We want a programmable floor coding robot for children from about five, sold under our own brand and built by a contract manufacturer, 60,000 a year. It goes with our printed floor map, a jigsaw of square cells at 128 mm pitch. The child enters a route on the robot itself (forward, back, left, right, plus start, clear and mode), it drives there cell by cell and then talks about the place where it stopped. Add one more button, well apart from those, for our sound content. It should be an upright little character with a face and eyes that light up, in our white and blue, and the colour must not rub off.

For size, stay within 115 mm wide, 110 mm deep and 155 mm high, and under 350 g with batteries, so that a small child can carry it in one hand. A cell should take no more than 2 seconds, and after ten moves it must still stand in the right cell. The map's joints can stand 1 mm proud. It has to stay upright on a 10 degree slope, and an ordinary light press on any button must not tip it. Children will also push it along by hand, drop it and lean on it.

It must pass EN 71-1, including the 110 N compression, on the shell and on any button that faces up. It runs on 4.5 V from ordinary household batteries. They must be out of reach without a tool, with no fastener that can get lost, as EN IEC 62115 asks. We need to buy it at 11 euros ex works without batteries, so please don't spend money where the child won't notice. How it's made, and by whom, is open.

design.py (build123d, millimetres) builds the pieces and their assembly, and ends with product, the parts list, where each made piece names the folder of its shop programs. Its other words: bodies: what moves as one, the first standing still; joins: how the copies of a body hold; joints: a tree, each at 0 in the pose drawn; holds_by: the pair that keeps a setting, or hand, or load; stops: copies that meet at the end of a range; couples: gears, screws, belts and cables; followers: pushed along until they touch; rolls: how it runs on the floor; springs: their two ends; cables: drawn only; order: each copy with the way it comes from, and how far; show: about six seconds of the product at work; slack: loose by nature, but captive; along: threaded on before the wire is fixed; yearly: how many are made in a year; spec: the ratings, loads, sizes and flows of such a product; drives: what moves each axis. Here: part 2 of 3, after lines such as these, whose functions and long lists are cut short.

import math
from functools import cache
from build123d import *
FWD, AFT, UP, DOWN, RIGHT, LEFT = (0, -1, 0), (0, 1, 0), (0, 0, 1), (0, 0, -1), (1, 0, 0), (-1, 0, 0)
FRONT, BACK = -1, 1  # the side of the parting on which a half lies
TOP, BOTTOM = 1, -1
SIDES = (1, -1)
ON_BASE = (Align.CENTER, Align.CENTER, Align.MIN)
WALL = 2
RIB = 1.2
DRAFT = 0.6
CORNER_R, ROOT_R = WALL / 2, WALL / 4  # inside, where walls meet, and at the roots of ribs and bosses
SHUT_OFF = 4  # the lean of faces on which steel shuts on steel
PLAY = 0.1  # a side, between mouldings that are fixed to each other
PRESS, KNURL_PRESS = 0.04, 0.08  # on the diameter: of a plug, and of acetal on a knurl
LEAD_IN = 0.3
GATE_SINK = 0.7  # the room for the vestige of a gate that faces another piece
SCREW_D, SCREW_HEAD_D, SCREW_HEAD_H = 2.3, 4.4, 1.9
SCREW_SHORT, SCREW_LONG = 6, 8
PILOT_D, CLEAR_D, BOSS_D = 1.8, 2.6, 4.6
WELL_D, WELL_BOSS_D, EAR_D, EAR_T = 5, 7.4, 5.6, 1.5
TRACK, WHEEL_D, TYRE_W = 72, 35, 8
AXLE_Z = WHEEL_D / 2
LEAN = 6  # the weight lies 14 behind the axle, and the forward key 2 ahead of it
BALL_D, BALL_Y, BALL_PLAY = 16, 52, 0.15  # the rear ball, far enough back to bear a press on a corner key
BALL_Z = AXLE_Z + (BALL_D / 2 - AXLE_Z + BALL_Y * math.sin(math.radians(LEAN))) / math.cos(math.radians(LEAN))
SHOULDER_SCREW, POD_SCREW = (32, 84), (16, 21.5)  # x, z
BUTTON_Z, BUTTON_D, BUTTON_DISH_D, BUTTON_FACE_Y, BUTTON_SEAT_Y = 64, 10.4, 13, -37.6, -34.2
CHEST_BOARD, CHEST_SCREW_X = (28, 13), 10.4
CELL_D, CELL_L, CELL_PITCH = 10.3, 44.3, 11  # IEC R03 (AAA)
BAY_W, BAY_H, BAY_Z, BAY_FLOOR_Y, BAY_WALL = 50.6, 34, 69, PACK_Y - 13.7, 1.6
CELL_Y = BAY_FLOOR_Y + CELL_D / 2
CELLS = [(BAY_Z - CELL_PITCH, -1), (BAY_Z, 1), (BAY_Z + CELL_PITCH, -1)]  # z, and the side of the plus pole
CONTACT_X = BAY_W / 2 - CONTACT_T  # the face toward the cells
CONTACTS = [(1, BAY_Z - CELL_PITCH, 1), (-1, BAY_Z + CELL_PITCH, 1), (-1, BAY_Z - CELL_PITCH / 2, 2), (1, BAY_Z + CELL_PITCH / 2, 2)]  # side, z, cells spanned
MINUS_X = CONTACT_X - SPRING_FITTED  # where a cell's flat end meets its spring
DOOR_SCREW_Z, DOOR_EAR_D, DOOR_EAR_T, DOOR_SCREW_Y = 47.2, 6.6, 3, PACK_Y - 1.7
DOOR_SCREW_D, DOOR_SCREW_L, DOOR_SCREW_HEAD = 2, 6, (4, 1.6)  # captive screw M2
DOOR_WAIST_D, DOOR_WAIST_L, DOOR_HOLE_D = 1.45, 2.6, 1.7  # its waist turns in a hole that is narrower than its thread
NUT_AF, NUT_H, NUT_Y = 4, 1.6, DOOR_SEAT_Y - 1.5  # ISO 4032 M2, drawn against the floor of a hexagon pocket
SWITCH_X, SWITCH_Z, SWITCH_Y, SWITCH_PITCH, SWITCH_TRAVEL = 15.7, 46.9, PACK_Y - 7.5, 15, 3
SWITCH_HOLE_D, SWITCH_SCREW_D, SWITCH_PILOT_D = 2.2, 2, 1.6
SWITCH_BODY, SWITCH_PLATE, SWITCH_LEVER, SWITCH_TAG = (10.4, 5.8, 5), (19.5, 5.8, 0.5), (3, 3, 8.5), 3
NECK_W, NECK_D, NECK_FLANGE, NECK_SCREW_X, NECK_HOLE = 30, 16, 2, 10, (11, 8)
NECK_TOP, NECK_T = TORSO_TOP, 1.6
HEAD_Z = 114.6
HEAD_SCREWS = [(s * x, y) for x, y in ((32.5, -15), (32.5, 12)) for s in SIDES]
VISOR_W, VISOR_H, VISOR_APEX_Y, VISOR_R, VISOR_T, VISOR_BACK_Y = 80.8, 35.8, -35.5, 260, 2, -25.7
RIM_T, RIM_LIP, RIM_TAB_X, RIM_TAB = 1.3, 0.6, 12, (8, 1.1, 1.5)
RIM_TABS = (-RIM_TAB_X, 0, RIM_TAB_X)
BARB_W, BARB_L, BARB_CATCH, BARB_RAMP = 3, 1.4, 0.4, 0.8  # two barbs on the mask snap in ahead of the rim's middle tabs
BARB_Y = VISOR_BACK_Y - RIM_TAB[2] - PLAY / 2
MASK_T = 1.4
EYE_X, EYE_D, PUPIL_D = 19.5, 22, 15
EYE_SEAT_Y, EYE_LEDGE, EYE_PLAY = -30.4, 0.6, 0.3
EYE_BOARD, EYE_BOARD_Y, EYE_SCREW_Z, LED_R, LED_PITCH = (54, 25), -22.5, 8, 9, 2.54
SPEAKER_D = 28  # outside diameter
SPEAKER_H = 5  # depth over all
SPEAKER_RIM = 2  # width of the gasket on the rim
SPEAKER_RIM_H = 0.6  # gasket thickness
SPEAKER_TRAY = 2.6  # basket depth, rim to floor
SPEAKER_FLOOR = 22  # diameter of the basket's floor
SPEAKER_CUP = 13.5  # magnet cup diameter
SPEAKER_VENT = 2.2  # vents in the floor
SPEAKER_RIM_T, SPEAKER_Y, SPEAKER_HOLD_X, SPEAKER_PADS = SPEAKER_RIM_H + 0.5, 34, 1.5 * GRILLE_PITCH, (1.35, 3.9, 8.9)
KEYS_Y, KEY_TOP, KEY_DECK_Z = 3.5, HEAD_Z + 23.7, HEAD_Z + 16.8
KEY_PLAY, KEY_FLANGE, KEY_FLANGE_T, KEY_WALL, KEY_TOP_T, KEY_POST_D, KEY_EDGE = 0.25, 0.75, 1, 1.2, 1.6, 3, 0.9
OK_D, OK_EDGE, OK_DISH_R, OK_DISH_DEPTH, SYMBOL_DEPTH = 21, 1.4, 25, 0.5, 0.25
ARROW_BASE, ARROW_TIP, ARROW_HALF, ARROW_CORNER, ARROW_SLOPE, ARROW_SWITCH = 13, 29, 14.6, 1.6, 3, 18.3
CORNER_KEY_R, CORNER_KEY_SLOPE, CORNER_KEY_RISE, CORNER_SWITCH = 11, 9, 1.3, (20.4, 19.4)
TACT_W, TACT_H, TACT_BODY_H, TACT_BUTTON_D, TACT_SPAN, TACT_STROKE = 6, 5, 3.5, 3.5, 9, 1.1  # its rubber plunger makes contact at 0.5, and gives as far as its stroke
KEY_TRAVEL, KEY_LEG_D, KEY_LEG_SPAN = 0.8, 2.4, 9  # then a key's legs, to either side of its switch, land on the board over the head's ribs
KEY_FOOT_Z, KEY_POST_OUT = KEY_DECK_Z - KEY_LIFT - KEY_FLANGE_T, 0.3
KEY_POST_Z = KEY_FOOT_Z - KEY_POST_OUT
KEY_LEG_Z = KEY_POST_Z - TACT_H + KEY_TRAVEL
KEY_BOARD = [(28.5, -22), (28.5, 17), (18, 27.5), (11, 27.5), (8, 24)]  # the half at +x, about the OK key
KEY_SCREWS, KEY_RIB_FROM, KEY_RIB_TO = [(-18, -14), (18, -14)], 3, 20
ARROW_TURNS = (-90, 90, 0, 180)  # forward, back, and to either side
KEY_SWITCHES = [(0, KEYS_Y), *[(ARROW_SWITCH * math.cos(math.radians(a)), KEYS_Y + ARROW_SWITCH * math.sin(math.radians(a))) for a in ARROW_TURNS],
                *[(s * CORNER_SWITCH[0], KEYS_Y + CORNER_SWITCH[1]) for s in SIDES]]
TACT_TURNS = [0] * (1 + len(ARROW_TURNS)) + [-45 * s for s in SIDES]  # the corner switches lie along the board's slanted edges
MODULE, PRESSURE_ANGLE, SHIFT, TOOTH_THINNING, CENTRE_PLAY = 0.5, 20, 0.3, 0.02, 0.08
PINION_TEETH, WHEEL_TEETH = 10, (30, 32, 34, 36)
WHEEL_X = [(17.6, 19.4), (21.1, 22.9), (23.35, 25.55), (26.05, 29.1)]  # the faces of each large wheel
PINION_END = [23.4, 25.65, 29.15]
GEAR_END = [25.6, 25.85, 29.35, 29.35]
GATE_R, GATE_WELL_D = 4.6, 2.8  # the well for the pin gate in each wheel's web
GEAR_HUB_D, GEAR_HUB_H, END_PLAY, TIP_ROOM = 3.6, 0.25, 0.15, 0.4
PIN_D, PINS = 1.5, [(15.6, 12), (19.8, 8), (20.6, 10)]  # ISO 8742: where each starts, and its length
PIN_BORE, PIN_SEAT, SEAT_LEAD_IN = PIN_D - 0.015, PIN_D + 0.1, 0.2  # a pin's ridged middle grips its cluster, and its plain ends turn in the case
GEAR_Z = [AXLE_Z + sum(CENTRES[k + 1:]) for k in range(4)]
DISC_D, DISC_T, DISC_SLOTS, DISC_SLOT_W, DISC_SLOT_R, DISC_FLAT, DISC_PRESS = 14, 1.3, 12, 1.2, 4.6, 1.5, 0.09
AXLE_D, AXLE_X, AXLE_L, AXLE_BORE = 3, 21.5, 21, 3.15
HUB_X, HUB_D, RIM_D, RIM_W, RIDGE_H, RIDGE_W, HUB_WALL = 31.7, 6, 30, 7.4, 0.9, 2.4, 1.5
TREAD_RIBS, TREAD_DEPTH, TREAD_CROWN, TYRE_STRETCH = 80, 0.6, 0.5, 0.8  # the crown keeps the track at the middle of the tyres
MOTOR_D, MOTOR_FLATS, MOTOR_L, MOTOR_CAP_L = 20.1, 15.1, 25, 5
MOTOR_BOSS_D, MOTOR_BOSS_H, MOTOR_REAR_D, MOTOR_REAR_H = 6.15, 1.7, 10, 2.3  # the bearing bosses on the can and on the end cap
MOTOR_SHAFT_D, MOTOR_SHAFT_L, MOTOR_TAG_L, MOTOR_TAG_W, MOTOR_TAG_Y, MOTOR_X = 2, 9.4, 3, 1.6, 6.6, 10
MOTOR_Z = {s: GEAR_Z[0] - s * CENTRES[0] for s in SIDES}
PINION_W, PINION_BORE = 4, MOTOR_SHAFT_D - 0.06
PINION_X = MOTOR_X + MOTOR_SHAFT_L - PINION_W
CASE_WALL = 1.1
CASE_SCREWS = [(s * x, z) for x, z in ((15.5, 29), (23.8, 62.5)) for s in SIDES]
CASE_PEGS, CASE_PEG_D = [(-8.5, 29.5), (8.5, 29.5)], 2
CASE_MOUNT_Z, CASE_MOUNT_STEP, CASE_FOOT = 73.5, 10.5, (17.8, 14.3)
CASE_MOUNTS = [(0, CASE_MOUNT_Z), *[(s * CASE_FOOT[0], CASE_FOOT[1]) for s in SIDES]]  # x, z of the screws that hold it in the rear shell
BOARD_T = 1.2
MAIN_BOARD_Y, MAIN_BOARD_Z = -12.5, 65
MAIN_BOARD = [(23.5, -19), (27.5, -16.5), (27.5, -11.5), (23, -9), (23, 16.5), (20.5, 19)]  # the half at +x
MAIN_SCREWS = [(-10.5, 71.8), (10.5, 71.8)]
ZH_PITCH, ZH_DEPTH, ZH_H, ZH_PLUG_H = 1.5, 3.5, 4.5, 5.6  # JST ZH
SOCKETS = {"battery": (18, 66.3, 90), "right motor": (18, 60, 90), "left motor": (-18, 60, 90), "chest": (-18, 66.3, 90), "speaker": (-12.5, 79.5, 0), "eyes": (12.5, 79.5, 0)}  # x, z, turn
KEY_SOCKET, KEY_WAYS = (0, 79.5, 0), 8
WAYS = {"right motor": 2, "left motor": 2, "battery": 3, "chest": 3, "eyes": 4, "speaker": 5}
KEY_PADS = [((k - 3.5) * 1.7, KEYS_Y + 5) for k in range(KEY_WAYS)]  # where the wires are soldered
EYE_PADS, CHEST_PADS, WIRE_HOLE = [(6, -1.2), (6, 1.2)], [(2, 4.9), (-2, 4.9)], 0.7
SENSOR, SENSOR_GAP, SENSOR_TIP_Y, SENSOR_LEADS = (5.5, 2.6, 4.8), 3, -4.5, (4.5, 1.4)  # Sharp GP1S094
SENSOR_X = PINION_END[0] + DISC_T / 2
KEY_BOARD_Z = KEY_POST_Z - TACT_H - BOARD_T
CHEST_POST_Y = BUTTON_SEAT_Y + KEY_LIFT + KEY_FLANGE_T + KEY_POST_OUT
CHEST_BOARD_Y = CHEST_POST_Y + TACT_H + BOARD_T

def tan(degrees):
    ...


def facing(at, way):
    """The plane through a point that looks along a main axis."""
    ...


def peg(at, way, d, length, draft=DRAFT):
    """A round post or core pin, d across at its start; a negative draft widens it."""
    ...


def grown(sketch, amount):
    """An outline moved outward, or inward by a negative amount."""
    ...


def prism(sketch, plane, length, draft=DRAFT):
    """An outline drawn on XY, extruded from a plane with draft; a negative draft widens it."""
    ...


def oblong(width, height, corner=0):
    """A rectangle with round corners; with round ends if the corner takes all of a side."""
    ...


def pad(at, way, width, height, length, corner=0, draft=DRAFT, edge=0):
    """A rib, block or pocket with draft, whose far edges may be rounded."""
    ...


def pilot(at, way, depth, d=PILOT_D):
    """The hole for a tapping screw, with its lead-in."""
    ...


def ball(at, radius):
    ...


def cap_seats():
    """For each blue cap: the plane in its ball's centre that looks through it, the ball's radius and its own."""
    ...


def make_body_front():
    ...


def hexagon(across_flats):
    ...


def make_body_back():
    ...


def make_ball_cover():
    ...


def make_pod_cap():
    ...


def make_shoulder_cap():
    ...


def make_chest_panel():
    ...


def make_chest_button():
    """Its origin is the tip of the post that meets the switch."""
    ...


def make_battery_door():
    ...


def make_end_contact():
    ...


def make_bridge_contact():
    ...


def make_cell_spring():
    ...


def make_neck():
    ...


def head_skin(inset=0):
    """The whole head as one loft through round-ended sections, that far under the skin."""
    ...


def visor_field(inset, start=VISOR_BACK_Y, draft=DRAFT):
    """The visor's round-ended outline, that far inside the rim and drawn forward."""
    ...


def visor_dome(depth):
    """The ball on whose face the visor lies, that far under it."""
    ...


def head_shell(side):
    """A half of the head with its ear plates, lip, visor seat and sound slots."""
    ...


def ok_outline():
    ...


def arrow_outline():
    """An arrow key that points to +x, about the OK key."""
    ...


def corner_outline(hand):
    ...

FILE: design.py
def key_outlines():
    return [ok_outline(), *[arrow_outline().rotate(Axis.Z, a) for a in ARROW_TURNS], *[corner_outline(s) for s in SIDES]]


def key_holes():
    return [prism(grown(o, KEY_PLAY), facing((0, KEYS_Y, KEY_DECK_Z), UP), 6) for o in key_outlines()]


def key_ribs():
    """Ribs up from the head's floor under every key's legs: four tees for the OK and arrow keys, and a cross for each corner key."""
    def rib(x, y, turn, *bars):
        with BuildSketch() as outline:
            for at, width, height in bars:
                with Locations(at):
                    Rectangle(width, height)
            fillet([v for v in outline.vertices() if math.hypot(v.X, v.Y) < RIB], CORNER_R)
            fillet([v for v in outline.vertices() if math.hypot(v.X, v.Y) > RIB + CORNER_R], RIB / 3)
        return Pos(x, KEYS_Y + y, KEY_BOARD_Z - PLAY) * Rot(0, 0, turn) * prism(outline.sketch, facing((0, 0, 0), DOWN), 32, -DRAFT)

    bar, stem = KEY_RIB_TO - KEY_RIB_FROM, KEY_RIB_TO - KEY_LEG_SPAN
    tees = [rib(a * KEY_LEG_SPAN, b * KEY_LEG_SPAN, 0, ((a * (stem - bar / 2), 0), bar, RIB), ((0, -b * stem / 2), RIB, stem)) for a in SIDES for b in SIDES]
    x, y = CORNER_SWITCH
    return tees + [rib(s * x, y, -45 * s, ((0, 0), 2 * KEY_LEG_SPAN + 1.5, RIB), ((0, 0), RIB, 5)) for s in SIDES]


def speaker_holds():
    """Two ribs over the speaker's rim keep it in its groove."""
    foot = HEAD_Z + 2 * PLAY + math.sqrt((SPEAKER_D / 2) ** 2 - (SPEAKER_HOLD_X - RIB / 2) ** 2)
    return [pad((s * SPEAKER_HOLD_X, SPEAKER_Y + 0.5, foot), UP, RIB, 4, 7, draft=-DRAFT) & head_skin(WALL / 2) for s in SIDES]


@cache
def make_head_top():
    inside, board_face = head_skin(WALL / 2), KEY_BOARD_Z + BOARD_T
    with BuildPart() as shell:
        add(head_shell(TOP))
        # A level deck guides the keys and stops their flanges
        with BuildSketch() as deck:
            with Locations((0, KEYS_Y)):
                Polygon(*[(s * x, y) for s in SIDES for x, y in ((3.2, 0.3 - ARROW_TIP), (ARROW_TIP + 2, -2), (ARROW_TIP + 2, 16), (18, ARROW_TIP))[::s]], align=None)
        add(prism(deck.sketch, facing((0, 0, KEY_DECK_Z), UP), 5, -2) & inside)
        add([prism(grown(o, KEY_FLANGE + 0.3), facing((0, KEYS_Y, KEY_DECK_Z - 3), UP), 3, 0) for o in key_outlines()[1:]], mode=Mode.SUBTRACT)
        add(key_holes(), mode=Mode.SUBTRACT)
        add([peg((x, y, board_face), UP, BOSS_D, 12, -DRAFT) & inside for x, y in KEY_SCREWS])
        add([peg((x, y, HEAD_Z), UP, BOSS_D, 20, -DRAFT) & inside for x, y in HEAD_SCREWS])
        add([pilot((x, y, board_face), UP, SCREW_LONG) for x, y in KEY_SCREWS], mode=Mode.SUBTRACT)
        add([pilot((x, y, HEAD_Z), UP, SCREW_LONG + 3) for x, y in HEAD_SCREWS], mode=Mode.SUBTRACT)
        add(speaker_holds())
    return shell.part


def head_wells():
    return [peg((x, y, HEAD_Z - EAR_T), DOWN, WELL_D, 22, -DRAFT) for x, y in HEAD_SCREWS]


def neck_pilots():
    return [pilot((s * NECK_SCREW_X, 0, NECK_TOP), UP, SCREW_LONG - 1) for s in SIDES]


def cable_hole():
    return pad((0, 0, NECK_TOP + 5), DOWN, *NECK_HOLE, 6, 2, -DRAFT)


@cache
def make_head_bottom():
    inside = head_skin(WALL / 2)
    with BuildPart() as shell:
        add(head_shell(BOTTOM))
        # A hard press goes from a key's legs straight through the board into these ribs
        add([rib & inside for rib in key_ribs()])
        fillet(shell.edges(Select.NEW), ROOT_R)
        # The bosses of the screws that close the head, and of the neck's
        add([peg((x, y, HEAD_Z), DOWN, WELL_BOSS_D, 22, -DRAFT) & inside for x, y in HEAD_SCREWS])
        fillet(shell.edges(Select.NEW), ROOT_R)
        add([peg((s * NECK_SCREW_X, 0, NECK_TOP + SCREW_LONG + 0.2), DOWN, BOSS_D, SCREW_LONG - 1, -DRAFT) for s in SIDES])
        fillet(shell.edges(Select.NEW), ROOT_R)
        # The speaker is glued into a grooved half ring
        seat = pad((0, SPEAKER_Y - SPEAKER_RIM_T / 2, HEAD_Z), DOWN, SPEAKER_D + 3, SPEAKER_RIM_T + 2.4, 20, ROOT_R, -DRAFT) & inside
        groove = pad((0, SPEAKER_Y - SPEAKER_RIM_T / 2, HEAD_Z - SPEAKER_D / 2 - 1), UP, 40, SPEAKER_RIM_T + 2 * PLAY, SPEAKER_D, draft=-DRAFT) & peg((0, SPEAKER_Y - 3, HEAD_Z), AFT, SPEAKER_D + 2 * PLAY, 6, 0)
        add(seat - groove - peg((0, SPEAKER_Y - 4, HEAD_Z), AFT, SPEAKER_D - 3, 8, 0))
        # The pad that stands on the torso, the cable hole and the screws' holes
        add(pad((0, 0, NECK_TOP), UP, NECK_W + 2 * NECK_FLANGE, NECK_D + 2 * NECK_FLANGE, WALL, NECK_D, -10))
        add([*neck_pilots(), cable_hole()], mode=Mode.SUBTRACT)
        add([*head_wells(), *[peg((x, y, HEAD_Z + 1), DOWN, CLEAR_D, 4, 0) for x, y in HEAD_SCREWS]], mode=Mode.SUBTRACT)
    return shell.part


def barb_notches():
    """The gaps in the rim's wall under its middle tabs, along which the mask's barbs go in."""
    return pad((0, VISOR_BACK_Y, HEAD_Z), FWD, BARB_W + 0.4, VISOR_H, VISOR_BACK_Y - BARB_Y + BARB_L + 0.2, draft=0)


def make_visor_rim():
    tab_w, tab_h, tab_t = RIM_TAB
    with BuildPart() as rim:
        add(visor_field(0) & visor_dome(0))
        fillet(rim.faces().filter_by(GeomType.SPHERE).edges(), 0.7)
        add([pad((x, VISOR_BACK_Y, HEAD_Z), FWD, tab_w, VISOR_H + 2 * tab_h, tab_t, draft=0) for x in RIM_TABS])
        add(barb_notches(), mode=Mode.SUBTRACT)
        add(visor_field(RIM_T) & visor_dome(VISOR_T / 2), mode=Mode.SUBTRACT)
        add(visor_field(RIM_T + RIM_LIP, draft=0), mode=Mode.SUBTRACT)
    return rim.part


def eye_seats():
    return [(s * EYE_X, EYE_SEAT_Y, HEAD_Z) for s in SIDES]


def make_visor():
    """One unbroken smoked lens; the rings glow behind it."""
    with BuildPart() as visor:
        add(visor_field(RIM_T + RIM_LIP + PLAY, draft=0) & visor_dome(0))
        add(visor_field(RIM_T + PLAY) & visor_dome(VISOR_T / 2))
        add(visor_dome(VISOR_T), mode=Mode.SUBTRACT)
    return visor.part


def eye_grooves():
    """The ring-shaped wells that the eye rings lie in."""
    return [peg(at, FWD, EYE_D + EYE_PLAY, 6, -DRAFT) - peg(at, FWD, PUPIL_D, 6) for at in eye_seats()]


def make_eye_mask():
    def rounded(hollow):
        return hollow.solid().fillet(MASK_T / 2, hollow.faces().filter_by(GeomType.SPHERE).edges())

    inside, skirt, tip = visor_dome(VISOR_T + MASK_T / 2), VISOR_H / 2 - RIM_T - PLAY - MASK_T / 2, VISOR_H / 2 + BARB_CATCH
    with BuildPart() as mask:
        add(visor_field(RIM_T + PLAY) & visor_dome(VISOR_T))
        add(rounded(visor_field(RIM_T + PLAY + MASK_T) & visor_dome(VISOR_T + MASK_T)), mode=Mode.SUBTRACT)
        add([peg((x, EYE_BOARD_Y, z), FWD, EYE_D + 3.2, 12, -DRAFT) & inside for x, _, z in eye_seats()])  # light tubes
        fillet(mask.edges(Select.NEW), MASK_T / 2)
        add([peg((0, EYE_BOARD_Y, HEAD_Z + s * EYE_SCREW_Z), FWD, BOSS_D, 12, -DRAFT) & inside for s in SIDES])
        fillet(mask.edges(Select.NEW), ROOT_R)
        for x, y, z in eye_seats():
            add([peg((x, y + RIB, z), AFT, EYE_D + 0.2, 9, -DRAFT), peg((x, y, z), AFT, EYE_D - 2 * EYE_LEDGE, RIB, 0)], mode=Mode.SUBTRACT)
            add([peg((x, y, z), AFT, PUPIL_D, RIB, 0), pad((x, y, z), AFT, EYE_D, 2.4, RIB, draft=0)])  # two bridges carry the pupil
            add(rounded(peg((x, y + RIB, z), FWD, PUPIL_D - 2.6, 8) & visor_dome(VISOR_T + MASK_T)), mode=Mode.SUBTRACT)
        add([pilot((0, EYE_BOARD_Y, HEAD_Z + s * EYE_SCREW_Z), FWD, SCREW_LONG + 1) for s in SIDES], mode=Mode.SUBTRACT)
        add(eye_grooves(), mode=Mode.SUBTRACT)
        with BuildSketch(Plane.YZ):
            for s in SIDES:
                barb = [(BARB_Y, skirt), (BARB_Y, tip), (BARB_Y - 0.2, tip), (BARB_Y - BARB_L, tip - BARB_RAMP), (BARB_Y - BARB_L, skirt)]
                Polygon(*[(y, HEAD_Z + s * z) for y, z in barb[::s]], align=None)
        extrude(amount=BARB_W / 2, both=True)
    return mask.part


def make_eye_ring():
    """The diffusing ring of the eye at +x, which lies between its ledge and the visor; turned half round, it is the other."""
    seat = facing(eye_seats()[0], FWD).location.inverse()
    with BuildPart() as ring:
        add(peg((0, 0, 0), UP, EYE_D, 6) & seat * visor_dome(VISOR_T + PLAY))
        add(peg((0, 0, 0), UP, PUPIL_D + EYE_PLAY, 6), mode=Mode.SUBTRACT)
    return ring.part


def key(outline, switch, across=None, slope=0, rise=0, edge=KEY_EDGE, top=KEY_TOP_T):
    """A hollow key with a flange, a post and two legs across it, about the OK key's axis; its top falls away from that axis."""
    foot, reach = KEY_FOOT_Z, math.hypot(*switch)
    outward = Vector(*switch).normalized() if reach else Vector(RIGHT)
    crown = Plane(outward * reach + Vector(0, 0, KEY_TOP + rise - 0.1 * slope), z_dir=Vector(UP) + outward * tan(slope))
    height = KEY_TOP + rise - foot + 2
    hollow = prism(grown(outline, -KEY_WALL), facing((0, 0, foot), UP), height, 1).split(crown.offset(-top), Keep.BOTTOM)
    with BuildPart() as cap_:
        add(prism(outline, facing((0, 0, foot), UP), height, 1))
        split(bisect_by=crown, keep=Keep.BOTTOM)
        fillet(cap_.faces().sort_by(Axis.Z)[-1].edges(), edge)
        add(prism(grown(outline, KEY_FLANGE), facing((0, 0, foot), UP), KEY_FLANGE_T, 0))
        for s in SIDES if across else ():
            leg = Vector(*switch, KEY_LEG_Z) + across * s * KEY_LEG_SPAN
            add(peg(leg, UP, KEY_LEG_D, foot - KEY_LEG_Z, -DRAFT))
            hollow -= peg(leg, UP, KEY_LEG_D, 2 * height, -DRAFT)
        add(hollow, mode=Mode.SUBTRACT)
        add(peg((*switch, KEY_POST_Z), UP, KEY_POST_D, crown.origin.Z - KEY_POST_Z - 1, -DRAFT))
    return cap_.part, crown


def marked(blank, crown, *strokes):
    """A key with a symbol sunk into its top; the symbol's x points away from the OK key."""
    outward = Vector(crown.z_dir.X, crown.z_dir.Y)
    with BuildPart() as cap_:
        add(blank)
        with BuildSketch(Plane(crown.origin, x_dir=crown.z_dir.cross(outward).cross(crown.z_dir), z_dir=crown.z_dir)):
            for corners in strokes:
                Polygon(*corners, align=None)
        extrude(amount=-SYMBOL_DEPTH, mode=Mode.SUBTRACT)
    return cap_.part


def make_ok_key():
    """It is free to turn, so that a skirt stands in for its legs."""
    blank, _ = key(ok_outline(), (0, 0), edge=OK_EDGE, top=KEY_TOP_T + OK_DISH_DEPTH)
    foot, skirt = (0, 0, KEY_FOOT_Z), KEY_FOOT_Z - KEY_LEG_Z
    with BuildPart() as ok:
        add(blank)
        add(peg(foot, DOWN, OK_D, skirt) - peg(foot, DOWN, OK_D - 2 * KEY_WALL, skirt, -DRAFT))
        add(ball((0, 0, KEY_TOP + OK_DISH_R - OK_DISH_DEPTH), OK_DISH_R), mode=Mode.SUBTRACT)  # finger dish
    return ok.part


def make_arrow_key():
    arrow = [(-2.4, -1.3), (0.4, -1.3), (0.4, -3), (4, 0), (0.4, 3), (0.4, 1.3), (-2.4, 1.3)]
    return marked(*key(arrow_outline(), (ARROW_SWITCH, 0), Vector(AFT), ARROW_SLOPE), arrow)


def corner_key(hand):
    return key(corner_outline(hand), (hand * CORNER_SWITCH[0], CORNER_SWITCH[1]), Vector(hand, -1).normalized(), CORNER_KEY_SLOPE, CORNER_KEY_RISE)


def make_clear_key():
    return marked(*corner_key(1), *[[(-1.4, -2.2 * s), (2.2, 1.4 * s), (1.4, 2.2 * s), (-2.2, -1.4 * s)][::s] for s in SIDES])  # a cross


def make_mode_key():
    return marked(*corner_key(-1), *[[(-2, y - 0.6), (2, y - 0.6), (2, y + 0.6), (-2, y + 0.6)] for y in (-1.4, 1.4)])  # two bars


# ---------------------------------------------------------------- drive

def tip_radius(teeth):
    return MODULE * (teeth / 2 + 1 + (SHIFT if teeth == PINION_TEETH else -SHIFT))


def involute(teeth):
    """A spur gear's outline. Pinions are shifted outward and have a tooth on +x; wheels are shifted inward and have a gap there."""
    shift, phase = (SHIFT, 0) if teeth == PINION_TEETH else (-SHIFT, math.pi / teeth)
    angle, pitch, tip = math.radians(PRESSURE_ANGLE), MODULE * teeth / 2, tip_radius(teeth)
    base, root = pitch * math.cos(angle), tip - 2.25 * MODULE
    thickness = MODULE * (math.pi / 2 + 2 * shift * math.tan(angle)) - TOOTH_THINNING
    start = max(base, root)
    radii = [start + (tip - start) * f for f in (0, 0.15, 0.4, 0.7, 1)]

    def point(tooth, flank, r):
        roll = math.acos(base / max(r, base))
        turn = phase + 2 * math.pi * tooth / teeth + flank * (thickness / (2 * pitch) + math.tan(angle) - angle - math.tan(roll) + roll)
        return Vector(r * math.cos(turn), r * math.sin(turn))

    edges = []
    for k in range(teeth):
        for flank in SIDES:
            edges.append(Edge.make_spline([point(k, flank, r) for r in radii]))
            if root < base:
                edges.append(Edge.make_line(point(k, flank, root), point(k, flank, base)))
        edges += [Edge.make_line(point(k, -1, tip), point(k, 1, tip)), Edge.make_line(point(k, 1, root), point(k + 1, -1, root))]
    return Face(Wire(edges))


def toothed(teeth, start, end):
    return Solid.extrude(Pos(0, 0, start) * involute(teeth), (0, 0, end - start))


def bore(d, start, end):
    """A through bore with a lead-in at each end."""
    return [peg((0, 0, start), UP, d, end - start, 0), peg((0, 0, start), UP, d + 0.3, 0.2, 45), peg((0, 0, end), DOWN, d + 0.3, 0.2, 45)]


def make_motor_pinion():
    with BuildPart() as pinion:
        add(toothed(PINION_TEETH, 0, PINION_W))
        add(bore(PINION_BORE, 0, PINION_W), mode=Mode.SUBTRACT)
    return pinion.part


def disc_seat(grow):
    """The stub with a flat that carries the encoder disc."""
    with BuildSketch() as outline:
        Circle((GEAR_HUB_D + grow) / 2)
        with Locations((DISC_FLAT + grow / 2, 0)):
            Rectangle(2, 5, align=(Align.MIN, Align.CENTER), mode=Mode.SUBTRACT)
    return outline.sketch


def gate_well(stage):
    return peg((GATE_R, 0, WHEEL_X[stage][0]), UP, GATE_WELL_D, GATE_SINK, 30)


def cluster(stage):
    """A wheel and a pinion in one, with coned ends that lead it into its chamber; z is measured outward from the robot's middle."""
    start, end = WHEEL_X[stage]
    with BuildPart() as gear:
        add(peg((0, 0, start), DOWN, GEAR_HUB_D, GEAR_HUB_H, 45))
        add(toothed(WHEEL_TEETH[stage], start, end))
        add(toothed(PINION_TEETH, end, PINION_END[stage]))
        if stage == 0:
            add(prism(disc_seat(0), Plane.XY.offset(PINION_END[stage]), GEAR_END[stage] - PINION_END[stage], 0))
        else:
            add(peg((0, 0, PINION_END[stage]), UP, GEAR_HUB_D, GEAR_END[stage] - PINION_END[stage], 45))
        add([*bore(PIN_BORE, start - GEAR_HUB_H, GEAR_END[stage]), gate_well(stage)], mode=Mode.SUBTRACT)
    return gear.part


def make_first_cluster():
    return cluster(0)


def make_second_cluster():
    return cluster(1)


def make_third_cluster():
    return cluster(2)


def make_output_gear():
    start, end = WHEEL_X[3]
    with BuildPart() as gear:
        add(toothed(WHEEL_TEETH[3], start, end))
        add([peg((0, 0, start), DOWN, AXLE_D + 2.5, GEAR_HUB_H, 45), peg((0, 0, end), UP, AXLE_D + 2.5, GEAR_END[3] - end, 45)])
        add([*bore(AXLE_D - KNURL_PRESS, start - GEAR_HUB_H, GEAR_END[3]), gate_well(3)], mode=Mode.SUBTRACT)
    return gear.part


def make_encoder_disc():
    with BuildPart() as disc:
        with BuildSketch():
            Circle(DISC_D / 2)
            with PolarLocations(DISC_SLOT_R, DISC_SLOTS):
                Rectangle(DISC_D / 2, DISC_SLOT_W, align=(Align.MIN, Align.CENTER), mode=Mode.SUBTRACT)
        extrude(amount=DISC_T)
        Cylinder(GEAR_HUB_D / 2 + 1.1, GEAR_END[0] - PINION_END[0] - 0.2, align=ON_BASE)
        add(prism(disc_seat(-DISC_PRESS), Plane.XY, 3, 0), mode=Mode.SUBTRACT)
    return disc.part


def make_axle():
    """Knurled under the output gear and under the wheel hub."""
    with BuildPart() as axle:
        Cylinder(AXLE_D / 2, AXLE_L, align=ON_BASE)
        chamfer(axle.edges().filter_by(GeomType.CIRCLE), LEAD_IN)
    return axle.part


def make_wheel_hub():
    """About the middle of the tyre; +z is outboard."""
    inboard = HUB_X - TRACK / 2
    with BuildPart() as hub:
        for way in (UP, DOWN):
            add(peg((0, 0, 0), way, RIM_D, RIM_W / 2))
            add(peg((0, 0, 0), way, RIM_D + 2 * RIDGE_H, RIDGE_W / 2, 15))
            add(peg((0, 0, way[2] * HUB_WALL / 2), way, RIM_D - 2 * HUB_WALL, RIM_W, -2), mode=Mode.SUBTRACT)
        add([peg((0, 0, 0), UP, HUB_D, RIM_W / 2, 1), peg((0, 0, 0), DOWN, HUB_D, -inboard, 1)])
        with PolarLocations((HUB_D + RIM_D - 2 * HUB_WALL) / 4, 6):
            Cylinder(2.6, RIM_W, mode=Mode.SUBTRACT)
        add(bore(AXLE_D - KNURL_PRESS, inboard, RIM_W / 2), mode=Mode.SUBTRACT)
    return hub.part


def make_tyre():
    """A ring with cross ribs on a crowned tread. Its bore is drawn as moulded, before it is stretched onto the rim."""
    outer = WHEEL_D / 2
    with BuildPart() as tyre:
        with BuildSketch(Plane.XZ):
            with BuildLine():
                tread = ThreePointArc((outer - TREAD_CROWN, -TYRE_W / 2), (outer, 0), (outer - TREAD_CROWN, TYRE_W / 2))
                Polyline(tread @ 1, (0, TYRE_W / 2), (0, -TYRE_W / 2), tread @ 0)
            make_face()
        revolve(axis=Axis.Z)
        with BuildSketch():
            with PolarLocations(outer, TREAD_RIBS, 180 / TREAD_RIBS):
                Polygon((-TREAD_DEPTH, -0.2), (0.1, -0.4), (0.1, 0.4), (-TREAD_DEPTH, 0.2), align=None)
        extrude(amount=TYRE_W, both=True, mode=Mode.SUBTRACT)
        for way in (UP, DOWN):
            add([peg((0, 0, 0), way, RIM_D - TYRE_STRETCH, TYRE_W), peg((0, 0, 0), way, RIM_D - TYRE_STRETCH + 2 * RIDGE_H, RIDGE_W / 2 + PLAY, 15)], mode=Mode.SUBTRACT)
    return tyre.part


def drum(side, x0, x1, z, radius, draft=DRAFT):
    """Half of a round chamber about an axis along x, with drafted ends."""
    block = pad(((x0 + x1) / 2, 0, z), (0, side, 0), abs(x1 - x0), 2 * radius + 2, radius + 0.5, draft=draft)
    return block & Solid.make_cylinder(radius, abs(x1 - x0) + 2, Plane((min(x0, x1) - 1, 0, z), x_dir=(0, -side, 0), z_dir=RIGHT))


def cradle(side, hand, wall):
    """Half of a motor's cradle (size 130: 20.1 round, 15.1 over the flats), or of the wall round it, which leaves the tags' end open."""
    front, rear = MOTOR_X + PLAY + (MOTOR_BOSS_H if wall else 0), MOTOR_X - MOTOR_L - PLAY
    flats = pad((0, 0, MOTOR_Z[hand]), (0, side, 0), 60, MOTOR_FLATS + 2 * PLAY + 2 * wall, MOTOR_D)
    return drum(side, hand * (rear + 0.3 * bool(wall)), hand * front, MOTOR_Z[hand], MOTOR_D / 2 + PLAY / 2 + wall) & flats


def gear_chambers(hand):
    """What turns on one side: from x, to x, z and radius of the room that each part needs."""
    pinion = tip_radius(PINION_TEETH) + TIP_ROOM
    rooms = [(MOTOR_X + MOTOR_BOSS_H + 0.3, MOTOR_X + MOTOR_SHAFT_L + 0.25, MOTOR_Z[hand], pinion)]
    for k, (start, end) in enumerate(WHEEL_X):
        rooms.append((start - GEAR_HUB_H - END_PLAY, end + 0.4, GEAR_Z[k], tip_radius(WHEEL_TEETH[k]) + TIP_ROOM))
        if k < 3:
            rooms.append((end, GEAR_END[k] + END_PLAY - (k == 0), GEAR_Z[k], pinion))
    return [*rooms, (PINION_END[0] - 0.6, GEAR_END[0] + END_PLAY, GEAR_Z[0], DISC_D / 2 + TIP_ROOM)]


def shaft_seats(hand):
    """The bearings of the pins and the axle: from x, to x, z and radius."""
    pins = [(x - END_PLAY - PLAY, x + length + END_PLAY + PLAY, z, PIN_SEAT / 2) for (x, length), z in zip(PINS, GEAR_Z)]
    return [*pins, (AXLE_X - 0.4, HUB_X + 1, AXLE_Z, AXLE_BORE / 2)]


def boss_seat(hand):
    """The seat that centres a motor's front boss."""
    return MOTOR_X - 1, MOTOR_X + MOTOR_BOSS_H + 1, MOTOR_Z[hand], MOTOR_BOSS_D / 2 + 0.03


def rear_rooms(side, hand):
    """The room for a motor's rear boss and the slot for its tags; they open to the outside, so that their faces lean as shut-offs."""
    rear, z = MOTOR_X - MOTOR_L, MOTOR_Z[hand]
    return [drum(side, hand * (rear - MOTOR_REAR_H - 5 * PLAY), hand * (rear + 1), z, MOTOR_REAR_D / 2 + PLAY, SHUT_OFF),
            pad((hand * (rear - MOTOR_TAG_L / 2), 0, z), (0, side, 0), MOTOR_TAG_L + 1, MOTOR_TAG_W + 0.6, MOTOR_REAR_D / 2, draft=SHUT_OFF)]


def mouth(side, x0, x1, z, radius):
    """The chamfers along a bearing's edges, which lead its shaft in."""
    with BuildSketch() as outline:
        Trapezoid(2 * (radius + SEAT_LEAD_IN), 2 * SEAT_LEAD_IN, 45, align=(Align.CENTER, Align.MIN))
    return prism(outline.sketch, facing((max(x0, x1) if side == BACK else min(x0, x1), 0, z), (-side, 0, 0)), abs(x1 - x0), 0)


@cache
def gear_rooms(side):
    rooms = [drum(side, hand * x0, hand * x1, z, r) for hand in SIDES for x0, x1, z, r in (*gear_chambers(hand), *shaft_seats(hand), boss_seat(hand))]
    rooms += [mouth(side, hand * x0, hand * x1, z, r) for hand in SIDES for x0, x1, z, r in shaft_seats(hand)]
    return [*rooms, *[room for hand in SIDES for room in (*rear_rooms(side, hand), cradle(side, hand, 0))]]


@cache
def gear_housing(side):
    """The solid outside that both halves of the drive block share."""
    way, rear = (0, side, 0), MOTOR_X - MOTOR_L
    with BuildPart() as half:
        add(pad((0, 0, GEAR_Z[0]), way, 2 * WHEEL_X[0][0], 6, EAR_T))
        add(pad((0, 0, CASE_SCREWS[0][1] + 2), way, 2 * CASE_SCREWS[0][0] - 2, EAR_D + 4, EAR_T))
        for hand in SIDES:
            add(cradle(side, hand, CASE_WALL))
            add(pad((hand * (rear - 0.5), 0, MOTOR_Z[hand]), way, 2, MOTOR_FLATS + 2 * CASE_WALL, MOTOR_REAR_D / 3))  # the wall behind the motor
            add([drum(side, hand * (x0 - CASE_WALL), hand * (x1 + CASE_WALL), z, r + CASE_WALL) for x0, x1, z, r in gear_chambers(hand)])
            add([drum(side, hand * (x - 1), hand * (x + length + 1), z, PIN_D / 2 + 1.4) for (x, length), z in zip(PINS, GEAR_Z)])
            add(drum(side, hand * (AXLE_X - 1.3), hand * (HUB_X - 0.3), AXLE_Z, AXLE_BORE / 2 + 1.4))
            x, z = CASE_SCREWS[0]
            add(pad((hand * (x + 2.5), 0, z), way, EAR_D + 5, EAR_D + 0.2, EAR_T, 2))
            x, z = CASE_SCREWS[2]
            add(pad((hand * x, 0, z - 2), way, EAR_D, EAR_D + 4, EAR_T, 2))
    return half.part


@cache
def make_gear_case():
    with BuildPart() as case:
        add(gear_housing(BACK))
        add([peg((x, 0, z), AFT, BOSS_D, SCREW_LONG - 1) for x, z in CASE_SCREWS])
        add([pad((s * (POD_SCREW[0] + 2.6), 0, POD_SCREW[1] + 2), AFT, EAR_D + 5.4, EAR_D + 4, EAR_T, 2) for s in SIDES])  # ears under the pod screws
        add([pad((s * (CASE_FOOT[0] + 2.2), 0, CASE_FOOT[1] + 3.2), AFT, EAR_D + 4.4, EAR_D + 6.4, EAR_T, EAR_D / 2) for s in SIDES])  # feet
        add(pad((0, 0, CASE_MOUNT_Z - 1), AFT, EAR_D + 2, EAR_D + 2.4, EAR_T, 2))
        add(gear_rooms(BACK), mode=Mode.SUBTRACT)
        add([pilot((x, 0, z), AFT, SCREW_LONG) for x, z in CASE_SCREWS], mode=Mode.SUBTRACT)
        add([peg((x, -1, z), AFT, CLEAR_D, 4, 0) for x, z in (*CASE_MOUNTS, *[(s * POD_SCREW[0], POD_SCREW[1]) for s in SIDES])], mode=Mode.SUBTRACT)
        add([peg((x, 0, z), FWD, CASE_PEG_D, EAR_T, 3) for x, z in CASE_PEGS])
    return case.part


def sensor_windows():
    return [pad((s * SENSOR_X, SENSOR_TIP_Y + 0.4, GEAR_Z[0]), FWD, SENSOR[0] + 0.5, SENSOR[1] + 0.5, 7, draft=-DRAFT) for s in SIDES]

@cache
def make_gear_cover():
    with BuildPart() as cover:
        add(gear_housing(FRONT))
        add([peg((x, 0, z), FWD, BOSS_D + 0.6, -MAIN_BOARD_Y) for x, z in MAIN_SCREWS])
        add([pad((s * 8, 0, GEAR_Z[0]), FWD, RIB + 0.3, 6, -MAIN_BOARD_Y) for s in SIDES])  # ribs under the board's lower edge
        add([*gear_rooms(FRONT), *sensor_windows()], mode=Mode.SUBTRACT)
        add([pilot((x, MAIN_BOARD_Y, z), AFT, 1 - MAIN_BOARD_Y) for x, z in MAIN_SCREWS], mode=Mode.SUBTRACT)
        add([peg((x, 1, z), FWD, CLEAR_D, EAR_T + 1.2, 0) for x, z in CASE_SCREWS], mode=Mode.SUBTRACT)
        add([peg((x, 1, z), FWD, CASE_PEG_D + 1.5 * PLAY, EAR_T + 1.2, 0) for x, z in CASE_PEGS], mode=Mode.SUBTRACT)
    return cover.part


# ---------------------------------------------------------------- boards

def zh_pins(ways, at=(0, 0, 0)):
    """The pins of a socket that stands at x, y and is turned by 0 or 90 degrees."""
    steps = [(k - (ways - 1) / 2) * ZH_PITCH for k in range(ways)]
    return [(at[0], at[1] + step) if at[2] else (at[0] + step, at[1]) for step in steps]


def sensor_leads(x=0, y=0):
    return [(x + a * SENSOR_LEADS[0] / 2, y + b * SENSOR_LEADS[1] / 2) for a in SIDES for b in SIDES]


def on_main_board(at):
    return at[0], at[1] - MAIN_BOARD_Z, *at[2:]


def led_places():
    return [(a * EYE_X, b * LED_R) for a in SIDES for b in SIDES]


def board(outline, screws, leads=()):
    with BuildPart() as plate:
        with BuildSketch():
            add(outline)
            with Locations(*screws):
                Circle(CLEAR_D / 2, mode=Mode.SUBTRACT)
            for at, d in leads:
                with Locations(at):
                    Circle(d / 2, mode=Mode.SUBTRACT)
        extrude(amount=BOARD_T)
    return plate.part


def make_main_board():
    with BuildSketch() as outline:
        Polygon(*MAIN_BOARD, *[(-x, y) for x, y in MAIN_BOARD[::-1]], align=None)
    pins = [p for name, at in SOCKETS.items() for p in zh_pins(WAYS[name], on_main_board(at))] + zh_pins(KEY_WAYS, on_main_board(KEY_SOCKET))
    leads = [p for s in SIDES for p in sensor_leads(*on_main_board((s * SENSOR_X, GEAR_Z[0])))]
    return board(outline.sketch, [on_main_board(at) for at in MAIN_SCREWS], [*[(p, 0.73) for p in pins], *[(p, 0.6) for p in leads]])


def make_key_board():
    with BuildSketch() as outline:
        Polygon(*KEY_BOARD, *[(-x, y) for x, y in KEY_BOARD[::-1]], align=None)
        fillet(outline.vertices(), 2)
    return board(outline.sketch, [(x, y - KEYS_Y) for x, y in KEY_SCREWS], [((x, y - KEYS_Y), WIRE_HOLE) for x, y in KEY_PADS])


def make_eye_board():
    leads = [((x + s * LED_PITCH / 2, y), 0.9) for x, y in led_places() for s in SIDES]
    return board(oblong(*EYE_BOARD, 3), [(0, s * EYE_SCREW_Z) for s in SIDES], [*leads, *[(at, WIRE_HOLE) for at in EYE_PADS]])


def make_chest_board():
    return board(oblong(*CHEST_BOARD, 2), [(s * CHEST_SCREW_X, 0) for s in SIDES], [(at, WIRE_HOLE) for at in CHEST_PADS])


# ---------------------------------------------------------------- bought parts

def pan_screw(d, length, head_d, head_h, point):
    with BuildPart() as screw:
        Cylinder(head_d / 2, head_h, align=ON_BASE)
        fillet(screw.edges().group_by(Axis.Z)[-1], 0.45 * head_h)
        add([pad((0, 0, head_h), DOWN, w, h, 0.55 * head_h, draft=5) for w, h in ((0.55 * head_d, 0.5), (0.5, 0.55 * head_d))], mode=Mode.SUBTRACT)
        add(peg((0, 0, 0), DOWN, d, length - point, 0))
        add(peg((0, 0, point - length), DOWN, d, point, 26))
    return screw.part


def make_short_screw():
    return pan_screw(SCREW_D, SCREW_SHORT, SCREW_HEAD_D, SCREW_HEAD_H, 0.8 * SCREW_D)


def make_long_screw():
    return pan_screw(SCREW_D, SCREW_LONG, SCREW_HEAD_D, SCREW_HEAD_H, 0.8 * SCREW_D)


def make_switch_screw():
    return pan_screw(SWITCH_SCREW_D, SCREW_SHORT, 3.8, 1.65, 0.8 * SWITCH_SCREW_D)


def make_door_screw():
    """Its thread cuts through the door's ear once, at the factory. Undone, it stays in the door and lifts it."""
    with BuildPart() as screw:
        add(pan_screw(DOOR_SCREW_D, DOOR_SCREW_L, *DOOR_SCREW_HEAD, 0.25))
        add(peg((0, 0, 0), DOWN, DOOR_SCREW_D + 1, DOOR_WAIST_L, 0) - peg((0, 0, 0), DOWN, DOOR_WAIST_D, DOOR_WAIST_L, 0), mode=Mode.SUBTRACT)
    return screw.part


def make_door_nut():
    with BuildPart() as nut:
        extrude(hexagon(NUT_AF), NUT_H)
        Cylinder(DOOR_SCREW_D / 2, NUT_H, align=ON_BASE, mode=Mode.SUBTRACT)
    return nut.part


def gear_pin(stage):
    with BuildPart() as pin:
        Cylinder(PIN_D / 2, PINS[stage][1], align=ON_BASE)
        chamfer(pin.edges().filter_by(GeomType.CIRCLE), 0.15)
    return pin.part


def make_first_pin():
    return gear_pin(0)


def make_second_pin():
    return gear_pin(1)


def make_third_pin():
    return gear_pin(2)


def make_ball():
    with BuildPart() as steel_ball:
        Sphere(BALL_D / 2)
    return steel_ball.part


def make_cell():
    with BuildPart() as cell:
        Cylinder(CELL_D / 2, CELL_L - 1.2, align=ON_BASE)
        fillet(cell.edges().filter_by(GeomType.CIRCLE), 0.45)
        Cylinder(1.85, CELL_L, align=ON_BASE)
    return cell.part


def make_motor():
    """The can's front lies on z = 0, and its flats face +x and -x."""
    with BuildPart() as motor:
        for top, length, less in ((0, MOTOR_L - MOTOR_CAP_L, 0), (MOTOR_CAP_L - MOTOR_L, MOTOR_CAP_L, 1)):
            with BuildSketch(Plane.XY.offset(top)):
                Circle((MOTOR_D - less) / 2)
                Rectangle(MOTOR_FLATS - less, MOTOR_D + 1, mode=Mode.INTERSECT)
            extrude(amount=-length)
        fillet(motor.faces().sort_by(Axis.Z)[-1].edges(), 0.9)
        add([peg((0, 0, 0), UP, MOTOR_BOSS_D, MOTOR_BOSS_H, 0), peg((0, 0, -MOTOR_L), DOWN, MOTOR_REAR_D, MOTOR_REAR_H, 0)])
        add([pad((0, s * MOTOR_TAG_Y, -MOTOR_L), DOWN, MOTOR_TAG_W, 0.4, MOTOR_TAG_L, draft=0) for s in SIDES])
        add(peg((0, 0, -2.6), UP, MOTOR_SHAFT_D + 0.04, 5, 0), mode=Mode.SUBTRACT)
    return motor.part


def make_motor_shaft():
    with BuildPart() as shaft:
        add(peg((0, 0, -2.5), UP, MOTOR_SHAFT_D, MOTOR_SHAFT_L + 2.5, 0))
        chamfer(shaft.edges().group_by(Axis.Z)[-1], 0.2)
    return shaft.part


def make_motor_capacitor():
    """A ceramic disc whose legs reach the motor's tags; in the motor's coordinates."""
    level = -MOTOR_L - MOTOR_TAG_L + 0.3
    with BuildPart() as capacitor:
        with Locations((-5.5, 0, level - 0.5)):
            Cylinder(1.9, 1.6)
        for s in SIDES:
            with BuildSketch(Plane.XY.offset(level)):
                Polygon(*[(x, s * y) for x, y in ((-5.5, 1), (-1, MOTOR_TAG_Y - 0.6), (0.6, MOTOR_TAG_Y - 0.6), (0.6, MOTOR_TAG_Y - 0.2), (-1.2, MOTOR_TAG_Y - 0.2), (-5.8, 1.3))][::s], align=None)
            extrude(amount=0.2, both=True)
    return capacitor.part


def make_encoder_sensor():
    """A slotted light barrier on its four leads; z = 0 is the board's face."""
    length, width, height = SENSOR
    foot = SENSOR_TIP_Y - MAIN_BOARD_Y - height
    with BuildPart() as sensor:
        add(pad((0, 0, foot), UP, length, width, height, draft=0))
        add(pad((0, 0, foot + 1.2), UP, SENSOR_GAP, width + 1, height, draft=0), mode=Mode.SUBTRACT)
        add([peg((x, y, foot), DOWN, 0.45, foot + BOARD_T + 0.8, 0) for x, y in sensor_leads()])
    return sensor.part


def zh_socket(ways):
    with BuildPart() as socket:
        Box(ways * ZH_PITCH + 1.5, ZH_DEPTH, ZH_H, align=ON_BASE)
        add(zh_plug(ways, PRESS), mode=Mode.SUBTRACT)
        add([peg((x, y, 0), DOWN, 0.62, 2.7, 0) for x, y in zh_pins(ways)])
    return socket.part


def zh_plug(ways, less=0):
    """A crimp housing with its key rib, as it sits in its socket."""
    with BuildPart() as plug:
        add(pad((0, 0, 1), UP, ways * ZH_PITCH + 0.4 - less, ZH_DEPTH - 1.1 - less, ZH_PLUG_H - 1, draft=0))
        add(pad((0, ZH_DEPTH / 4, 1), UP, 1, ZH_DEPTH / 2, ZH_PLUG_H - 1, draft=0))
        add(pad((0, 0, ZH_H), UP, ways * ZH_PITCH + 1.5, ZH_DEPTH - 1.1, ZH_PLUG_H - ZH_H, draft=0))
    return plug.part


def make_socket():
    return zh_socket(WAYS["right motor"])


def make_plug():
    return zh_plug(WAYS["right motor"])


def make_side_socket():
    return zh_socket(WAYS["battery"])


def make_side_plug():
    return zh_plug(WAYS["battery"])


def make_eye_socket():
    return zh_socket(WAYS["eyes"])


def make_eye_plug():
    return zh_plug(WAYS["eyes"])


def make_speaker_socket():
    return zh_socket(WAYS["speaker"])


def make_speaker_plug():
    return zh_plug(WAYS["speaker"])


def make_key_socket():
    return zh_socket(KEY_WAYS)


def make_key_plug():
    return zh_plug(KEY_WAYS)


def make_tact_switch():
    with BuildPart() as body:
        Box(TACT_W, TACT_W, TACT_BODY_H, align=ON_BASE)
        with Locations((0, -2.25, 0), (0, 2.25, 0)):
            Box(TACT_SPAN, 0.7, 0.3, align=ON_BASE)
        add(peg((0, 0, TACT_BODY_H), DOWN, TACT_BUTTON_D + 0.2, 0.8 + TACT_STROKE, 0), mode=Mode.SUBTRACT)
    return body.part


def make_tact_button():
    with BuildPart() as button:
        add(peg((0, 0, TACT_H), DOWN, TACT_BUTTON_D, TACT_H - TACT_BODY_H + 0.8, 0))
        chamfer(button.edges().group_by(Axis.Z)[-1], 0.15)
    return button.part


def make_power_switch():
    """z = 0 is the face of the mounting plate from which the lever stands."""
    with BuildPart() as switch:
        add(pad((0, 0, 0), DOWN, *SWITCH_PLATE, SWITCH_PLATE[1], 0))
        add(pad((0, 0, 0), DOWN, *SWITCH_BODY, draft=0))
        add([pad((x, 0, -SWITCH_BODY[2]), DOWN, 0.4, 1.6, SWITCH_TAG, draft=0) for x in (-SWITCH_TRAVEL, 0, SWITCH_TRAVEL)])
        add([peg((s * SWITCH_PITCH / 2, 0, 0), DOWN, SWITCH_HOLE_D, 1, 0) for s in SIDES], mode=Mode.SUBTRACT)
        add(pad((0, 0, 0), DOWN, SWITCH_LEVER[0] + SWITCH_TRAVEL, SWITCH_LEVER[1] + 0.2, 1.5, draft=0), mode=Mode.SUBTRACT)
    return switch.part


def make_power_lever():
    with BuildPart() as lever:
        add(pad((-SWITCH_TRAVEL / 2, 0, -1.45), UP, *SWITCH_LEVER[:2], SWITCH_LEVER[2] + 1.45, draft=0, edge=0.3))
    return lever.part


def make_led():
    with BuildPart() as led:
        Cylinder(1.5, 5.16, align=ON_BASE)
        fillet(led.edges().group_by(Axis.Z)[-1], 1.45)
        Cylinder(1.9, 1, align=ON_BASE)
        add([pad((s * LED_PITCH / 2, 0, 0), DOWN, 0.5, 0.5, 4, draft=0) for s in SIDES])
    return led.part


def make_speaker_basket():
    a, b, g = SPEAKER_D / 2 - SPEAKER_RIM - 0.8, SPEAKER_FLOOR / 2, -SPEAKER_RIM_H
    with BuildPart() as basket:
        with BuildSketch(Plane.XZ):  # 0.5 mm sheet, pressed to a tray with a flat rim
            with BuildLine():
                Polyline((0, -SPEAKER_TRAY), (b, -SPEAKER_TRAY), (a, g), (SPEAKER_D / 2, g), (SPEAKER_D / 2, g - 0.5), (a + 0.5, g - 0.5), (b + 0.4, -SPEAKER_TRAY - 0.5), (0, -SPEAKER_TRAY - 0.5), close=True)
            make_face()
        revolve(axis=Axis.Z)
        with PolarLocations((SPEAKER_CUP + SPEAKER_FLOOR) / 4, 6):
            Cylinder(SPEAKER_VENT / 2, 100, mode=Mode.SUBTRACT)
        with Locations((0, 0, -SPEAKER_H)):
            Cylinder(SPEAKER_CUP / 2, SPEAKER_H - SPEAKER_TRAY, align=(Align.CENTER, Align.CENTER, Align.MIN))  # the magnet in its cup
        fillet(basket.edges().group_by(Axis.Z)[0], 0.5)
    return basket.part


def make_speaker_cone():
    a, g, c = SPEAKER_D / 2 - SPEAKER_RIM, -SPEAKER_RIM_H, SPEAKER_CUP * 0.36
    roll, low = 0.07 * SPEAKER_D, -SPEAKER_TRAY + 0.6
    with BuildPart() as cone:
        with BuildSketch(Plane.XZ):  # rim, roll, cone and dome: one curve drawn twice, 0.25 mm apart
            with BuildLine():
                for up in (0, 0.25):
                    Line((a - 0.02, g + up), (a - 0.8, g + up))
                    ThreePointArc((a - 0.8, g + up), (a - 0.8 - roll / 2, g + up + 0.1 * roll), (a - 0.8 - roll, g + up))
                    Line((a - 0.8 - roll, g + up), (c, low + up))
                    ThreePointArc((c, low + up), (c / 2, low + up + 0.19 * c), (0, low + up + 0.25 * c))
                Line((a - 0.02, g), (a - 0.02, g + 0.25))
                Line((0, low + 0.25 * c), (0, low + 0.25 * c + 0.25))
            make_face()
        revolve(axis=Axis.Z)
    return cone.part


def make_speaker_gasket():
    with BuildPart() as gasket:
        Cylinder(SPEAKER_D / 2, SPEAKER_RIM_H, align=(Align.CENTER, Align.CENTER, Align.MAX))
        Cylinder(SPEAKER_D / 2 - SPEAKER_RIM, SPEAKER_RIM_H, align=(Align.CENTER, Align.CENTER, Align.MAX), mode=Mode.SUBTRACT)
    return gasket.part


def make_speaker_terminals():
    wide = (SPEAKER_FLOOR - SPEAKER_CUP) / 2 - 0.6
    with BuildPart() as terminals:
        with Locations((0, -(SPEAKER_FLOOR + SPEAKER_CUP) / 4, -SPEAKER_TRAY - 0.5)):
            Box(SPEAKER_CUP * 0.38, wide, 0.6, align=(Align.CENTER, Align.CENTER, Align.MAX))
        with Locations((-SPEAKER_CUP * 0.1, -(SPEAKER_FLOOR + SPEAKER_CUP) / 4, -SPEAKER_TRAY - 1.1), (SPEAKER_CUP * 0.1, -(SPEAKER_FLOOR + SPEAKER_CUP) / 4, -SPEAKER_TRAY - 1.1)):
            Cylinder(min(wide, SPEAKER_CUP * 0.2) * 0.4, 0.2, align=(Align.CENTER, Align.CENTER, Align.MAX))  # solder
    return terminals.part


# ---------------------------------------------------------------- places

POSE = Pos(0, 0, AXLE_Z) * Rot(-LEAN, 0, 0) * Pos(0, 0, -AXLE_Z)


def place(at, way=UP):
    """Puts a piece's origin on a point of the upright figure, with its +z along a way."""
    return POSE * facing(at, way).location


def on_axis(hand, z, x=0):
    return place((hand * x, 0, z), (hand, 0, 0))


def on_motor(hand):
    return on_axis(hand, MOTOR_Z[hand], MOTOR_X)


def on_board(at):
    return place((at[0], MAIN_BOARD_Y - BOARD_T, at[1]), FWD) * Rot(0, 0, at[2])


def contact_place(hand, z):
    return POSE * Plane((hand * BAY_W / 2, BAY_FLOOR_Y, z), x_dir=(0, 0, hand), z_dir=(-hand, 0, 0)).location


TACT_PLACES = [*[place((x, y, KEY_BOARD_Z + BOARD_T)) * Rot(0, 0, a) for (x, y), a in zip(KEY_SWITCHES, TACT_TURNS)],
               place((0, CHEST_BOARD_Y - BOARD_T, BUTTON_Z), FWD)]
SWITCH_PLACE = place((SWITCH_X, SWITCH_Y, SWITCH_Z), AFT)
SPEAKER_PLACE = place((0, SPEAKER_Y, HEAD_Z), AFT) * Rot(0, 0, 180)

if __name__ == "__main__":
    pod_cap, shoulder_cap, arrow_key, eye_ring, led = make_pod_cap(), make_shoulder_cap(), make_arrow_key(), make_eye_ring(), make_led()
    end_contact, bridge_contact, cell_spring, cell = make_end_contact(), make_bridge_contact(), make_cell_spring(), make_cell()
    motor, motor_shaft, motor_capacitor, motor_pinion = make_motor(), make_motor_shaft(), make_motor_capacitor(), make_motor_pinion()
    first_cluster, second_cluster, third_cluster, output_gear = make_first_cluster(), make_second_cluster(), make_third_cluster(), make_output_gear()
    first_pin, second_pin, third_pin, axle = make_first_pin(), make_second_pin(), make_third_pin(), make_axle()
    encoder_disc, encoder_sensor, wheel_hub, tyre = make_encoder_disc(), make_encoder_sensor(), make_wheel_hub(), make_tyre()
    tact_switch, tact_button, socket, plug = make_tact_switch(), make_tact_button(), make_socket(), make_plug()
    side_socket, side_plug = make_side_socket(), make_side_plug()
    short_screw, long_screw, switch_screw = make_short_screw(), make_long_screw(), make_switch_screw()
    assembly = Compound(children=[
        POSE * make_body_back(),  # Body back-1
        POSE * make_body_front(),  # Body front-1
        POSE * make_chest_panel(),  # Chest panel-1
        place((0, CHEST_POST_Y, BUTTON_Z), FWD) * make_chest_button(),  # Chest button-1
        place((0, CHEST_BOARD_Y, BUTTON_Z), FWD) * make_chest_board(),  # Chest board-1
        *[POSE * seat.location * pod_cap for seat, _, _ in cap_seats()[:2]],  # Pod cap
        *[POSE * seat.location * shoulder_cap for seat, _, _ in cap_seats()[2:]],  # Shoulder cap
        POSE * make_ball_cover(),  # Ball cover-1
        place((0, BALL_Y, BALL_Z)) * make_ball(),  # Rear ball-1
        POSE * make_battery_door(),  # Battery door-1
        place((0, DOOR_SCREW_Y, DOOR_SCREW_Z), AFT) * make_door_screw(),  # Door screw-1
        place((0, NUT_Y, DOOR_SCREW_Z), FWD) * make_door_nut(),  # Door nut-1
        *[contact_place(s, z) * end_contact for s, z, _ in CONTACTS[:2]],  # End contact
        *[contact_place(s, z) * bridge_contact for s, z, _ in CONTACTS[2:]],  # Bridge contact
        *[place((-s * CONTACT_X, CELL_Y, z), (s, 0, 0)) * cell_spring for z, s in CELLS],  # Cell spring
        *[place((-s * MINUS_X, CELL_Y, z), (s, 0, 0)) * cell for z, s in CELLS],  # Cell
        SWITCH_PLACE * make_power_switch(),  # Power switch-1
        SWITCH_PLACE * make_power_lever(),  # Power lever-1
        POSE * make_gear_case(),  # Gear case-1
        POSE * make_gear_cover(),  # Gear cover-1
        *[on_motor(s) * motor for s in SIDES],  # Motor
        *[on_motor(s) * motor_shaft for s in SIDES],  # Motor shaft
        *[on_motor(s) * Rot(0, 0, 90 - 90 * s) * motor_capacitor for s in SIDES],  # Motor capacitor
        *[on_axis(s, MOTOR_Z[s], PINION_X) * motor_pinion for s in SIDES],  # Motor pinion
        *[on_axis(s, GEAR_Z[0]) * first_cluster for s in SIDES],  # First cluster
        *[on_axis(s, GEAR_Z[1]) * second_cluster for s in SIDES],  # Second cluster
        *[on_axis(s, GEAR_Z[2]) * third_cluster for s in SIDES],  # Third cluster
        *[on_axis(s, GEAR_Z[0], PINS[0][0]) * first_pin for s in SIDES],  # First pin
        *[on_axis(s, GEAR_Z[1], PINS[1][0]) * second_pin for s in SIDES],  # Second pin
        *[on_axis(s, GEAR_Z[2], PINS[2][0]) * third_pin for s in SIDES],  # Third pin
        *[on_axis(s, GEAR_Z[0], PINION_END[0]) * encoder_disc for s in SIDES],  # Encoder disc
        *[on_axis(s, AXLE_Z) * output_gear for s in SIDES],  # Output gear
        *[on_axis(s, AXLE_Z, AXLE_X) * axle for s in SIDES],  # Axle
        *[on_axis(s, AXLE_Z, TRACK / 2) * wheel_hub for s in SIDES],  # Wheel hub
        *[on_axis(s, AXLE_Z, TRACK / 2) * Rot(0, 0, s * -LEAN) * tyre for s in SIDES],  # Tyre
        place((0, MAIN_BOARD_Y, MAIN_BOARD_Z), FWD) * make_main_board(),  # Main board-1
        *[place((s * SENSOR_X, MAIN_BOARD_Y, GEAR_Z[0]), AFT) * encoder_sensor for s in SIDES],  # Encoder sensor
        *[on_board(SOCKETS[name]) * socket for name in ("right motor", "left motor")],  # Socket
        *[on_board(SOCKETS[name]) * plug for name in ("right motor", "left motor")],  # Plug
        *[on_board(SOCKETS[name]) * side_socket for name in ("battery", "chest")],  # Side socket
        *[on_board(SOCKETS[name]) * side_plug for name in ("battery", "chest")],  # Side plug
        on_board(SOCKETS["eyes"]) * make_eye_socket(),  # Eye socket-1
        on_board(SOCKETS["eyes"]) * make_eye_plug(),  # Eye plug-1
        on_board(SOCKETS["speaker"]) * make_speaker_socket(),  # Speaker socket-1
        on_board(SOCKETS["speaker"]) * make_speaker_plug(),  # Speaker plug-1
        on_board(KEY_SOCKET) * make_key_socket(),  # Key socket-1
        on_board(KEY_SOCKET) * make_key_plug(),  # Key plug-1
        POSE * make_neck(),  # Neck-1
        POSE * make_head_bottom(),  # Head bottom-1
        POSE * make_head_top(),  # Head top-1
        POSE * make_visor_rim(),  # Visor rim-1
        POSE * make_visor(),  # Visor-1
        POSE * make_eye_mask(),  # Eye mask-1
        *[place(at, FWD) * Rot(0, 0, a) * eye_ring for at, a in zip(eye_seats(), (0, 180))],  # Eye ring
        place((0, EYE_BOARD_Y + BOARD_T, HEAD_Z), FWD) * make_eye_board(),  # Eye board-1
        *[place((x, EYE_BOARD_Y, HEAD_Z + z), FWD) * led for x, z in led_places()],  # Eye LED
